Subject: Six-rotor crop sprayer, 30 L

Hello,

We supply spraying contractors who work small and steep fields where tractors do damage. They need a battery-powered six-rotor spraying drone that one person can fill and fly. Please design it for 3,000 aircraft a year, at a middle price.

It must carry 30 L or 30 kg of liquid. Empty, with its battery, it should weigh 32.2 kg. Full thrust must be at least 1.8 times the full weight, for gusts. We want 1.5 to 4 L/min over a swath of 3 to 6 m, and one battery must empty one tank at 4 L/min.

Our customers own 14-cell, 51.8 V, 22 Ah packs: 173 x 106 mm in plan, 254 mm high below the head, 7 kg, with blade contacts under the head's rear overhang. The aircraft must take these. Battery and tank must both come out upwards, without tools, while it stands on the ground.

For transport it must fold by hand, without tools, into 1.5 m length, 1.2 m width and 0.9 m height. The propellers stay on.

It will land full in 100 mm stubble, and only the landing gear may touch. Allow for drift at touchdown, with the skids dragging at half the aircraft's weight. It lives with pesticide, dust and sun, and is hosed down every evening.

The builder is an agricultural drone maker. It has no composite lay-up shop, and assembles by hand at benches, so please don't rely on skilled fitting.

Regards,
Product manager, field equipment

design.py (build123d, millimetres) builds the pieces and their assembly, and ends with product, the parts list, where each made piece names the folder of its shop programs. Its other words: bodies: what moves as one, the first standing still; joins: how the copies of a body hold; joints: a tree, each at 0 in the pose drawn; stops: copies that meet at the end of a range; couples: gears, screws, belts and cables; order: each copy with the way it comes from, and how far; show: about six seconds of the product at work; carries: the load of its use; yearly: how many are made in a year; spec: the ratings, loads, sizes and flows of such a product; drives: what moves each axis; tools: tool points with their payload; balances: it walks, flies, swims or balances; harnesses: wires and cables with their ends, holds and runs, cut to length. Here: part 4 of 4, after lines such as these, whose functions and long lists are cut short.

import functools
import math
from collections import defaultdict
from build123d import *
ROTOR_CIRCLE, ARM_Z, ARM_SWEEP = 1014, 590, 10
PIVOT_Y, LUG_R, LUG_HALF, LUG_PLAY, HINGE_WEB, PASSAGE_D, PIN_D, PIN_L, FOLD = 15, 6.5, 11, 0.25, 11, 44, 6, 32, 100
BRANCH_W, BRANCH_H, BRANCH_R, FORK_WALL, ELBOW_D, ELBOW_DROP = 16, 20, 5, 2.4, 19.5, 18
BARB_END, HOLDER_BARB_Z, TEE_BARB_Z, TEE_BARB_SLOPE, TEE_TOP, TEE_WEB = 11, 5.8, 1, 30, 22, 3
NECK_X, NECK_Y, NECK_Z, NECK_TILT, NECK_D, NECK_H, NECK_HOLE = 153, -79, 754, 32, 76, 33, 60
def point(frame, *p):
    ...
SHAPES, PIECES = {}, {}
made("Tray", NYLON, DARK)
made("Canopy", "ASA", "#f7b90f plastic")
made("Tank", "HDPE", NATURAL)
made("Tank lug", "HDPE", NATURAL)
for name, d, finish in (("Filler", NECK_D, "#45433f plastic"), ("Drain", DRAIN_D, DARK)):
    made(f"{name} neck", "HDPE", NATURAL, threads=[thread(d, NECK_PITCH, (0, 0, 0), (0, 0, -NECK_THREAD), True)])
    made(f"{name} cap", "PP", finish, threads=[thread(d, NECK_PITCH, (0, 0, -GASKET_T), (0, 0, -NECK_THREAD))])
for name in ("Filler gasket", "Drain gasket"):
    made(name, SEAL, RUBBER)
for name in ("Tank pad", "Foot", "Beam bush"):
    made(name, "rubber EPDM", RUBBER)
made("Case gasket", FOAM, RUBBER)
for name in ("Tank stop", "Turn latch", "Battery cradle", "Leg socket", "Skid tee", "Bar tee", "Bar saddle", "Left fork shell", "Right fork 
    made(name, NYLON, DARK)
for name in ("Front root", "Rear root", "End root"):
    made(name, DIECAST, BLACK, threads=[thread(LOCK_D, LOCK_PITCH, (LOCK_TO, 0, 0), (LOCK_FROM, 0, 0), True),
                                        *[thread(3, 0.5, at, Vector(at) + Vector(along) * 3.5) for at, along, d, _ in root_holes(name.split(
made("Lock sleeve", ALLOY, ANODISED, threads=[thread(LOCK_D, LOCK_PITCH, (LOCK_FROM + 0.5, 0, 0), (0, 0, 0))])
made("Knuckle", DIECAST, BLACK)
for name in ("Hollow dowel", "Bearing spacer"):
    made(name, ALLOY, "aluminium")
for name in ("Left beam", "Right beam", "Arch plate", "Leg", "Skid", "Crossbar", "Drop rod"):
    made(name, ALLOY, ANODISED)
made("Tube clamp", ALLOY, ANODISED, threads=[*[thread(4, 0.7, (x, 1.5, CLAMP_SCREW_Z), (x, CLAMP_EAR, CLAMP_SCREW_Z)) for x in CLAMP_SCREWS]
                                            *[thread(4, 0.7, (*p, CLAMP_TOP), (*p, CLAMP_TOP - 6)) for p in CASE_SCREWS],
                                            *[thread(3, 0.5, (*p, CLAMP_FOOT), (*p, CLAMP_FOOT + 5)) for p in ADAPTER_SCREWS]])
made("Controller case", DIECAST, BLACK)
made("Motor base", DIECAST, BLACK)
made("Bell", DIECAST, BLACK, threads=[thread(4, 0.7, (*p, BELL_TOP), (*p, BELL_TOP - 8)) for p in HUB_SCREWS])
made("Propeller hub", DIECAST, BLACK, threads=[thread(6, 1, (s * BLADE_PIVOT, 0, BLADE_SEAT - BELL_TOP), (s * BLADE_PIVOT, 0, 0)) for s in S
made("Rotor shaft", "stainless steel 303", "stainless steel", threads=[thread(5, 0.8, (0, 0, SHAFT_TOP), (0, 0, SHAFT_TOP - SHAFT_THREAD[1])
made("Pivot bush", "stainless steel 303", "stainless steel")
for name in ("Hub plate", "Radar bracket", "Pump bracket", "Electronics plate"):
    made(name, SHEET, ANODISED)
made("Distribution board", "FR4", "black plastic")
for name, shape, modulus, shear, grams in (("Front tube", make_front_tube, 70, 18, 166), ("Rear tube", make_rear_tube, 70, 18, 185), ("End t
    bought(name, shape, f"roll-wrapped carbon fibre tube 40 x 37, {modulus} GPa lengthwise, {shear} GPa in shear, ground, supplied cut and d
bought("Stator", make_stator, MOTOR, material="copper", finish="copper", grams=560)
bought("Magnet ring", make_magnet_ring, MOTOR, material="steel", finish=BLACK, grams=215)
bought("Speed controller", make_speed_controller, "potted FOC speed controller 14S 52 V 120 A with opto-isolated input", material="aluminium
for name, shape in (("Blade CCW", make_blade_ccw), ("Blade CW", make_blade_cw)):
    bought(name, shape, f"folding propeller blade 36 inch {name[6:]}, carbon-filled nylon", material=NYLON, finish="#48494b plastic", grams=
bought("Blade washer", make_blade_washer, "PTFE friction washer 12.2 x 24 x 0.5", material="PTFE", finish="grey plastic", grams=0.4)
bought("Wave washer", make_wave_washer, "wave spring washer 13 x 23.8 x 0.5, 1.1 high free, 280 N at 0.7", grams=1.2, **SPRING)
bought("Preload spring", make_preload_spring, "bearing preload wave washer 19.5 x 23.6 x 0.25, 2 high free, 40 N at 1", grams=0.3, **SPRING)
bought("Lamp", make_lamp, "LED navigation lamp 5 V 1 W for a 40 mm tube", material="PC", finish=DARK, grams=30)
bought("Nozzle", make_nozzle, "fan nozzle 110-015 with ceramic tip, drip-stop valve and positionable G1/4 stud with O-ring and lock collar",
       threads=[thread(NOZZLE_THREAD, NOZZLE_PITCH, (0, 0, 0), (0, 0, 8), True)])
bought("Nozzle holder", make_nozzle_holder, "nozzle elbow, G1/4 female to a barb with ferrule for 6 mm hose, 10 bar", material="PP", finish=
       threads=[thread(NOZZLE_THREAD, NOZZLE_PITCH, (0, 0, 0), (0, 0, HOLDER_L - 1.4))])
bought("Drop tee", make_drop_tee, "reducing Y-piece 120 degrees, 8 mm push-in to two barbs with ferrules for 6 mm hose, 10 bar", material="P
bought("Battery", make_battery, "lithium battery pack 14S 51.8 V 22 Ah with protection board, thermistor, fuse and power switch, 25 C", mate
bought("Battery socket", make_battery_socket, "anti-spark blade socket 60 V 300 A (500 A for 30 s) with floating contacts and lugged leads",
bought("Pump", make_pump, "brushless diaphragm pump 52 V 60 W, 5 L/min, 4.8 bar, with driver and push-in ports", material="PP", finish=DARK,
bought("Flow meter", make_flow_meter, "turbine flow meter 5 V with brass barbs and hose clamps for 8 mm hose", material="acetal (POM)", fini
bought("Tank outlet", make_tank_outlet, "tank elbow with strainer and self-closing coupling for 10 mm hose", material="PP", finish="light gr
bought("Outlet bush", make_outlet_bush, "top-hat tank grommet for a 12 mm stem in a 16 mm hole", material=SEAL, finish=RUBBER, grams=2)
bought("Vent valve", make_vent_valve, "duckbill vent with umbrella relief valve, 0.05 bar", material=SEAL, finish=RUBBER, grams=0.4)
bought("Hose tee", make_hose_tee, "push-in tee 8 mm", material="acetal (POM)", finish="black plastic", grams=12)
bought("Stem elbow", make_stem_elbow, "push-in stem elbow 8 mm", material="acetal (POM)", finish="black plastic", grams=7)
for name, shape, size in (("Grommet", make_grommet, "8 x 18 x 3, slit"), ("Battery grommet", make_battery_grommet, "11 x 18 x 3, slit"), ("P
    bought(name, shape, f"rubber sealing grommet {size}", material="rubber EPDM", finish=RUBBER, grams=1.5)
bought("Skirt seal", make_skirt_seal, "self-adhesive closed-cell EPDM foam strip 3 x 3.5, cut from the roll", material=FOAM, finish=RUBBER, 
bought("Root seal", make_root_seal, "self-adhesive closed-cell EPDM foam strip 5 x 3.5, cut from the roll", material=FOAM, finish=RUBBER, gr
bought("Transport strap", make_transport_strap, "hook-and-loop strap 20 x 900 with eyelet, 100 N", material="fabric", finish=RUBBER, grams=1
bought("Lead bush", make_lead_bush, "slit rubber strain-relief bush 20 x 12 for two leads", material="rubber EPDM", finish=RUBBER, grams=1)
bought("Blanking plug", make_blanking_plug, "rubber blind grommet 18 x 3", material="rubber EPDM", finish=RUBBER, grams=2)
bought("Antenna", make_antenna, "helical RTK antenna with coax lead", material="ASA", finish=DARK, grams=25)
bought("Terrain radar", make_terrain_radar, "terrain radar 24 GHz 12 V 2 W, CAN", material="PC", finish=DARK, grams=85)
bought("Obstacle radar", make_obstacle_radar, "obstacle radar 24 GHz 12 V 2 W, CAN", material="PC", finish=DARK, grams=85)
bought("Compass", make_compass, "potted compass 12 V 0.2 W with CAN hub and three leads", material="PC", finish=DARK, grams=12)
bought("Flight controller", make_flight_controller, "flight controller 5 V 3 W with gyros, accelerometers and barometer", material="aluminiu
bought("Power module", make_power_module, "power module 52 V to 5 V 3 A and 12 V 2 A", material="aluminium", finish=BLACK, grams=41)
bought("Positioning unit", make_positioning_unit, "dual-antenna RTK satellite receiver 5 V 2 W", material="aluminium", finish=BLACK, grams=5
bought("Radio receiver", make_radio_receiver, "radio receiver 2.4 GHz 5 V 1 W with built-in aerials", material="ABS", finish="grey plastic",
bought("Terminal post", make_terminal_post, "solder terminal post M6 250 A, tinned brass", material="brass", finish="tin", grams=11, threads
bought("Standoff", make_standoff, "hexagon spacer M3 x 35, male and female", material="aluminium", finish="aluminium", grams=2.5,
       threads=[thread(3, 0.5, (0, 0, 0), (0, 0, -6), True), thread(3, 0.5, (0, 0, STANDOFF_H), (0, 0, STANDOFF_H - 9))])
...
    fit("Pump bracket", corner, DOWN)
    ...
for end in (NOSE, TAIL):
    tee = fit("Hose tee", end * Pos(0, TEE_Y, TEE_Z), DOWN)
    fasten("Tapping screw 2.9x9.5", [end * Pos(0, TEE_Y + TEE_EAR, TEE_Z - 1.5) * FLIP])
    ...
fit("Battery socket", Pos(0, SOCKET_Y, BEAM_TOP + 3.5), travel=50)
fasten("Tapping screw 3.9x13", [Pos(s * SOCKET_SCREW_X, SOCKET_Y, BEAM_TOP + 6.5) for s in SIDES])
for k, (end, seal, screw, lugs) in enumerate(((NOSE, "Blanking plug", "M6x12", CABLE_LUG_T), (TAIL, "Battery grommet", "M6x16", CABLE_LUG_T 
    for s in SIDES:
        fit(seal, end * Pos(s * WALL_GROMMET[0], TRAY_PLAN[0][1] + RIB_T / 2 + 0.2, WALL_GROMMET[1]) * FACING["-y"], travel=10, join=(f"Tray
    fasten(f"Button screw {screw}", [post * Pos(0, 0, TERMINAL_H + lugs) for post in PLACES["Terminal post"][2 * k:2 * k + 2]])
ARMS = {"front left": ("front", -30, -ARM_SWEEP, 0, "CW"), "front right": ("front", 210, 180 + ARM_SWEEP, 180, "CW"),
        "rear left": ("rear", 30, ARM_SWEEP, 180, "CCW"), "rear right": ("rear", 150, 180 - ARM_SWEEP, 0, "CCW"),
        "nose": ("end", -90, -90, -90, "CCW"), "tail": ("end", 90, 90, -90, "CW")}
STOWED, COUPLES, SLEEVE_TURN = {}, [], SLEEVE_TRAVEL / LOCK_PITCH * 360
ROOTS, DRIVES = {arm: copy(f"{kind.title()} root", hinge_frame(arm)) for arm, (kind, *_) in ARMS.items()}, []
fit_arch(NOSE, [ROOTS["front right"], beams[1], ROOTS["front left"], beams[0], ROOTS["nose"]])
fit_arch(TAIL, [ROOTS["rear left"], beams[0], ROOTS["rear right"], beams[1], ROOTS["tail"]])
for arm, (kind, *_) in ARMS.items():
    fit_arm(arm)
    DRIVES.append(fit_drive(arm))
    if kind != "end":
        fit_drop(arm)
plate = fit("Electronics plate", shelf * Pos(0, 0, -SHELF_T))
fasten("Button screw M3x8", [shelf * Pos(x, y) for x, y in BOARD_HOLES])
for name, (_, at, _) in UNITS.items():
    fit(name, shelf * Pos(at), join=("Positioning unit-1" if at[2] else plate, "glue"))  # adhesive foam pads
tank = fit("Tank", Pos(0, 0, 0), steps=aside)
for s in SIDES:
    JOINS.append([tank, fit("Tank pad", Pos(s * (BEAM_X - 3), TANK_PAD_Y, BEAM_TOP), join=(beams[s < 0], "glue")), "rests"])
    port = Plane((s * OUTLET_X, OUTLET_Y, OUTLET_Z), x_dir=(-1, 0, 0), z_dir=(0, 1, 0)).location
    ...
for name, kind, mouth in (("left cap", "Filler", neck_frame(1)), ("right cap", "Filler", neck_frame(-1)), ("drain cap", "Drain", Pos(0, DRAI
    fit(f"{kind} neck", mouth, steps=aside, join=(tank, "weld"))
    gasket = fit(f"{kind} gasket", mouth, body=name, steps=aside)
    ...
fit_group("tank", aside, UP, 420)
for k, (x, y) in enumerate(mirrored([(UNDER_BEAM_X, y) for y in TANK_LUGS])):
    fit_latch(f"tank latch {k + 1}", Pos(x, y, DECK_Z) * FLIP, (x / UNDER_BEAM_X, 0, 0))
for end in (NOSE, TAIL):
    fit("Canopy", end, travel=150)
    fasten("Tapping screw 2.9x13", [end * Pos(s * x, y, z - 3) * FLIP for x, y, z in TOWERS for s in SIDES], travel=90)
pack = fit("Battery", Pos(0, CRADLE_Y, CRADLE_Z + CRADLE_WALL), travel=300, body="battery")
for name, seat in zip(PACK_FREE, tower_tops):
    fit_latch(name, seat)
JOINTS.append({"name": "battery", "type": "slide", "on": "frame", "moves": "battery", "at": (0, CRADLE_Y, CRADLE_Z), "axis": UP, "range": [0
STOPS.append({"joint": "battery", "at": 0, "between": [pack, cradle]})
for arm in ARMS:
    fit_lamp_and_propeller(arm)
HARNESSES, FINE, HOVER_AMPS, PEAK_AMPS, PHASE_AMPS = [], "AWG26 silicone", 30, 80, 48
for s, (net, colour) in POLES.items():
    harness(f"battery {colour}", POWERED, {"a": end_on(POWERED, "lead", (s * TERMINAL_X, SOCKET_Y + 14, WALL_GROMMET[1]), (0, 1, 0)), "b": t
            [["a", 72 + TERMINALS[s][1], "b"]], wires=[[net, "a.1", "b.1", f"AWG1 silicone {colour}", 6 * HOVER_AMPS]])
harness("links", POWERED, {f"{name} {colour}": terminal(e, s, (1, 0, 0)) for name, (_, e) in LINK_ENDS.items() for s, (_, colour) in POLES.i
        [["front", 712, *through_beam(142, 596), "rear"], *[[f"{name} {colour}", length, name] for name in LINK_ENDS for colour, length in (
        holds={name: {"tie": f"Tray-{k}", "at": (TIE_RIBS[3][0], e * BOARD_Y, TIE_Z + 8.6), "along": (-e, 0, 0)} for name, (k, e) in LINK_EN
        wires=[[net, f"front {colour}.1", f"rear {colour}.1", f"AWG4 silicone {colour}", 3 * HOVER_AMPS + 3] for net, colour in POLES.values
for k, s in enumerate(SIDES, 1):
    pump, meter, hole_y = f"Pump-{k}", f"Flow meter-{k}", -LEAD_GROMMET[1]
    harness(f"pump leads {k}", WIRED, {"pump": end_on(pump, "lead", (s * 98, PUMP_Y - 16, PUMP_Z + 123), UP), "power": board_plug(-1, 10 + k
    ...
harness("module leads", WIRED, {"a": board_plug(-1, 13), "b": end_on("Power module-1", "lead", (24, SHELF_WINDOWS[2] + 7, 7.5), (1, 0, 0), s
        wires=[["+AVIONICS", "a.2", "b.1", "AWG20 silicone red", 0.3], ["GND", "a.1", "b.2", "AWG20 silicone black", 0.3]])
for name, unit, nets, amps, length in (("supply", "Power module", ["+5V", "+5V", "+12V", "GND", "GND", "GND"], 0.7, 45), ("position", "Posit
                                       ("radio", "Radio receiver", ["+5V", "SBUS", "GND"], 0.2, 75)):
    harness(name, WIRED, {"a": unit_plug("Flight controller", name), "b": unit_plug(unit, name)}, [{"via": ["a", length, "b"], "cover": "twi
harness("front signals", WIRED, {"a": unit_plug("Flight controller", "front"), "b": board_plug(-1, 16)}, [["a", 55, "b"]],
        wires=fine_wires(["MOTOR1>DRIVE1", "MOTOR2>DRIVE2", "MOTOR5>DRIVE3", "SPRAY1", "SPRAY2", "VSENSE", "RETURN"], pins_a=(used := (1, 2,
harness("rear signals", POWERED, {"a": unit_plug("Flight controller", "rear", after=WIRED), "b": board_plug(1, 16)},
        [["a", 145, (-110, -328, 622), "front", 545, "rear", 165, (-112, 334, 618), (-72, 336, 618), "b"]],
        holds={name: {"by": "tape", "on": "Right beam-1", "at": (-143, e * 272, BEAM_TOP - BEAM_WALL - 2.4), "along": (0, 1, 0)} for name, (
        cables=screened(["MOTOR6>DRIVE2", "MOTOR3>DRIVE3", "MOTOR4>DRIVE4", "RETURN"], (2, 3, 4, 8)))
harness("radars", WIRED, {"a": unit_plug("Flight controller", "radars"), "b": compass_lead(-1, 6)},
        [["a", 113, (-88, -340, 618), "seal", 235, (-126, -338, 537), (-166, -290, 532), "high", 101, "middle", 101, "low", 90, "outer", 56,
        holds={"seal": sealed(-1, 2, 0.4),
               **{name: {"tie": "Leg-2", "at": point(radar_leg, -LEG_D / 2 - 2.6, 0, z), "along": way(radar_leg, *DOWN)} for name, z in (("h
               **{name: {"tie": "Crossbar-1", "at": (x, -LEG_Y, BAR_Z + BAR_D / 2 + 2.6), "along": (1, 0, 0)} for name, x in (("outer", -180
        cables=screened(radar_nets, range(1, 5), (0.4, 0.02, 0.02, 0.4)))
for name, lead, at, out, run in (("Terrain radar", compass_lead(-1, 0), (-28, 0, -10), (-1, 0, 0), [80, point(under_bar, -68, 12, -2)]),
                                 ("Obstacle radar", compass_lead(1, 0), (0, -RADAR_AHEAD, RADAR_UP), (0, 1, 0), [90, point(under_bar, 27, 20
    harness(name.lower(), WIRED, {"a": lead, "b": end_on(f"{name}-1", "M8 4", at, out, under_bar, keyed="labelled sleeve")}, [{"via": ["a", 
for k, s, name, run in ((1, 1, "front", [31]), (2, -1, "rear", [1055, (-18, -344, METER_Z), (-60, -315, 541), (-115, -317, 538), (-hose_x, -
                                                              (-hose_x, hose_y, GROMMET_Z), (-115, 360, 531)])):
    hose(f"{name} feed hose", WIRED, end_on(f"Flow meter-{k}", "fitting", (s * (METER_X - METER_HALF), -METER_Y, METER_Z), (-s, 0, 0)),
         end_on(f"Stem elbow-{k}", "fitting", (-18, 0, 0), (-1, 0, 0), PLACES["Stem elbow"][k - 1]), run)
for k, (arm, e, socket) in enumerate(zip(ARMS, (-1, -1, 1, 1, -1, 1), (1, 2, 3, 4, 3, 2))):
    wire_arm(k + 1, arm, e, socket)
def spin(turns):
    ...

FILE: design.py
def copies(piece):
    shape = SHAPES[piece]()
    return [place * shape for place in PLACES[piece]]


if __name__ == "__main__":
    assembly = Compound(children=[
        *copies("Tray"),  # Tray
        *copies("Canopy"),  # Canopy
        *copies("Tank"),  # Tank
        *copies("Tank lug"),  # Tank lug
        *copies("Filler neck"),  # Filler neck
        *copies("Filler cap"),  # Filler cap
        *copies("Drain neck"),  # Drain neck
        *copies("Drain cap"),  # Drain cap
        *copies("Filler gasket"),  # Filler gasket
        *copies("Drain gasket"),  # Drain gasket
        *copies("Tank pad"),  # Tank pad
        *copies("Foot"),  # Foot
        *copies("Beam bush"),  # Beam bush
        *copies("Case gasket"),  # Case gasket
        *copies("Tank stop"),  # Tank stop
        *copies("Turn latch"),  # Turn latch
        *copies("Battery cradle"),  # Battery cradle
        *copies("Leg socket"),  # Leg socket
        *copies("Skid tee"),  # Skid tee
        *copies("Bar tee"),  # Bar tee
        *copies("Bar saddle"),  # Bar saddle
        *copies("Left fork shell"),  # Left fork shell
        *copies("Right fork shell"),  # Right fork shell
        *copies("Drop adapter"),  # Drop adapter
        *copies("Front root"),  # Front root
        *copies("Rear root"),  # Rear root
        *copies("End root"),  # End root
        *copies("Lock sleeve"),  # Lock sleeve
        *copies("Knuckle"),  # Knuckle
        *copies("Hollow dowel"),  # Hollow dowel
        *copies("Bearing spacer"),  # Bearing spacer
        *copies("Left beam"),  # Left beam
        *copies("Right beam"),  # Right beam
        *copies("Arch plate"),  # Arch plate
        *copies("Leg"),  # Leg
        *copies("Skid"),  # Skid
        *copies("Crossbar"),  # Crossbar
        *copies("Drop rod"),  # Drop rod
        *copies("Tube clamp"),  # Tube clamp
        *copies("Controller case"),  # Controller case
        *copies("Motor base"),  # Motor base
        *copies("Bell"),  # Bell
        *copies("Propeller hub"),  # Propeller hub
        *copies("Rotor shaft"),  # Rotor shaft
        *copies("Pivot bush"),  # Pivot bush
        *copies("Hub plate"),  # Hub plate
        *copies("Radar bracket"),  # Radar bracket
        *copies("Pump bracket"),  # Pump bracket
        *copies("Electronics plate"),  # Electronics plate
        *copies("Distribution board"),  # Distribution board
        *copies("Front tube"),  # Front tube
        *copies("Rear tube"),  # Rear tube
        *copies("End tube"),  # End tube
        *copies("Stator"),  # Stator
        *copies("Magnet ring"),  # Magnet ring
        *copies("Speed controller"),  # Speed controller
        *copies("Blade CCW"),  # Blade CCW
        *copies("Blade CW"),  # Blade CW
        *copies("Blade washer"),  # Blade washer
        *copies("Wave washer"),  # Wave washer
        *copies("Preload spring"),  # Preload spring
        *copies("Lamp"),  # Lamp
        *copies("Nozzle"),  # Nozzle
        *copies("Nozzle holder"),  # Nozzle holder
        *copies("Drop tee"),  # Drop tee
        *copies("Battery"),  # Battery
        *copies("Battery socket"),  # Battery socket
        *copies("Pump"),  # Pump
        *copies("Flow meter"),  # Flow meter
        *copies("Tank outlet"),  # Tank outlet
        *copies("Outlet bush"),  # Outlet bush
        *copies("Vent valve"),  # Vent valve
        *copies("Hose tee"),  # Hose tee
        *copies("Stem elbow"),  # Stem elbow
        *copies("Grommet"),  # Grommet
        *copies("Battery grommet"),  # Battery grommet
        *copies("Phase grommet"),  # Phase grommet
        *copies("Skirt seal"),  # Skirt seal
        *copies("Root seal"),  # Root seal
        *copies("Transport strap"),  # Transport strap
        *copies("Lead bush"),  # Lead bush
        *copies("Blanking plug"),  # Blanking plug
        *copies("Antenna"),  # Antenna
        *copies("Terrain radar"),  # Terrain radar
        *copies("Obstacle radar"),  # Obstacle radar
        *copies("Compass"),  # Compass
        *copies("Flight controller"),  # Flight controller
        *copies("Power module"),  # Power module
        *copies("Positioning unit"),  # Positioning unit
        *copies("Radio receiver"),  # Radio receiver
        *copies("Terminal post"),  # Terminal post
        *copies("Standoff"),  # Standoff
        *copies("Bearing outer ring"),  # Bearing outer ring
        *copies("Bearing inner ring"),  # Bearing inner ring
        *copies("Shaft washer"),  # Shaft washer
        *copies("Frame washer"),  # Frame washer
        *copies("Thick washer"),  # Thick washer
        *copies("Hub washer"),  # Hub washer
        *copies("Latch washer"),  # Latch washer
        *copies("Shoulder screw"),  # Shoulder screw
        *copies("Hinge pin"),  # Hinge pin
        *copies("Stator key"),  # Stator key
        *copies("Lock ring"),  # Lock ring
        *copies("Rivet nut"),  # Rivet nut
        *copies("Blind rivet"),  # Blind rivet
        *copies("Insert"),  # Insert
        *copies("Latch insert"),  # Latch insert
        *copies("Cap screw M3x8"),  # Cap screw M3x8
        *copies("Cap screw M3x25"),  # Cap screw M3x25
        *copies("Cap screw M3x30"),  # Cap screw M3x30
        *copies("Cap screw M3x35"),  # Cap screw M3x35
        *copies("Cap screw M4x12"),  # Cap screw M4x12
        *copies("Cap screw M4x14"),  # Cap screw M4x14
        *copies("Cap screw M4x16"),  # Cap screw M4x16
        *copies("Cap screw M5x12"),  # Cap screw M5x12
        *copies("Cap screw M6x25"),  # Cap screw M6x25
        *copies("Button screw M3x6"),  # Button screw M3x6
        *copies("Button screw M3x8"),  # Button screw M3x8
        *copies("Button screw M4x30"),  # Button screw M4x30
        *copies("Button screw M6x12"),  # Button screw M6x12
        *copies("Button screw M6x16"),  # Button screw M6x16
        *copies("Button screw M6x70"),  # Button screw M6x70
        *copies("Tapping screw 2.2x9.5"),  # Tapping screw 2.2x9.5
        *copies("Tapping screw 2.9x9.5"),  # Tapping screw 2.9x9.5
        *copies("Tapping screw 2.9x13"),  # Tapping screw 2.9x13
        *copies("Tapping screw 3.9x9.5"),  # Tapping screw 3.9x9.5
        *copies("Tapping screw 3.9x13"),  # Tapping screw 3.9x13
        *copies("Tapping screw 3.9x16"),  # Tapping screw 3.9x16
        *copies("Lock nut M3"),  # Lock nut M3
        *copies("Lock nut M4"),  # Lock nut M4
        *copies("Lock nut M6"),  # Lock nut M6
    ])

UNLOCKED = {joint: value for pose in STOWED.values() for joint, value in pose.items()}
product = {
    "name": "Six-rotor crop sprayer, 30 L",
    "yearly": 3000,
    "pieces": PIECES,
    "bodies": dict(BODIES),
    "joins": JOINS,
    "joints": JOINTS,
    "stops": STOPS,
    "couples": COUPLES,
    "drives": DRIVES,
    "tools": [{"on": tank, "at": [0, NECK_Y, 500], "payload_kg": 30}],
    "carries": [{"on": [tank], "newtons": 300}],
    "balances": True,
    "harnesses": HARNESSES,
    "order": ORDER,
    "show": [{"move": spin(3), "seconds": 3, "steady": True},
             {"move": {joint: value + spin(3).get(joint, 0) for joint, value in UNLOCKED.items()}, "seconds": 1},
             {"move": {f"{arm} fold": FOLD for arm, (kind, *_) in ARMS.items() if kind != "front"}, "seconds": 1.2},
             {"move": {f"{arm} fold": FOLD - ARM_SWEEP for arm, (kind, *_) in ARMS.items() if kind == "front"}, "seconds": 1.2}],
    "spec": {"grams": 32200, "volts": 51.8,
             "loads": [{"on": "Propeller hub-3", "newtons": 225, "way": UP}, {"in": "Drop tee-1", "bar": 4.8}],  # a rotor's peak thrust; the pumps' pressure
             "flows": [{"of": "water", "bar": 4.8, "bore": 1.2, "in": point(mouth, 1 - BARB_END, 0, ELBOW_DROP + HOLDER_BARB_Z), "out": point(mouth, 0, 0, -68)} for mouth in PLACES["Nozzle holder"][:2]]},
}
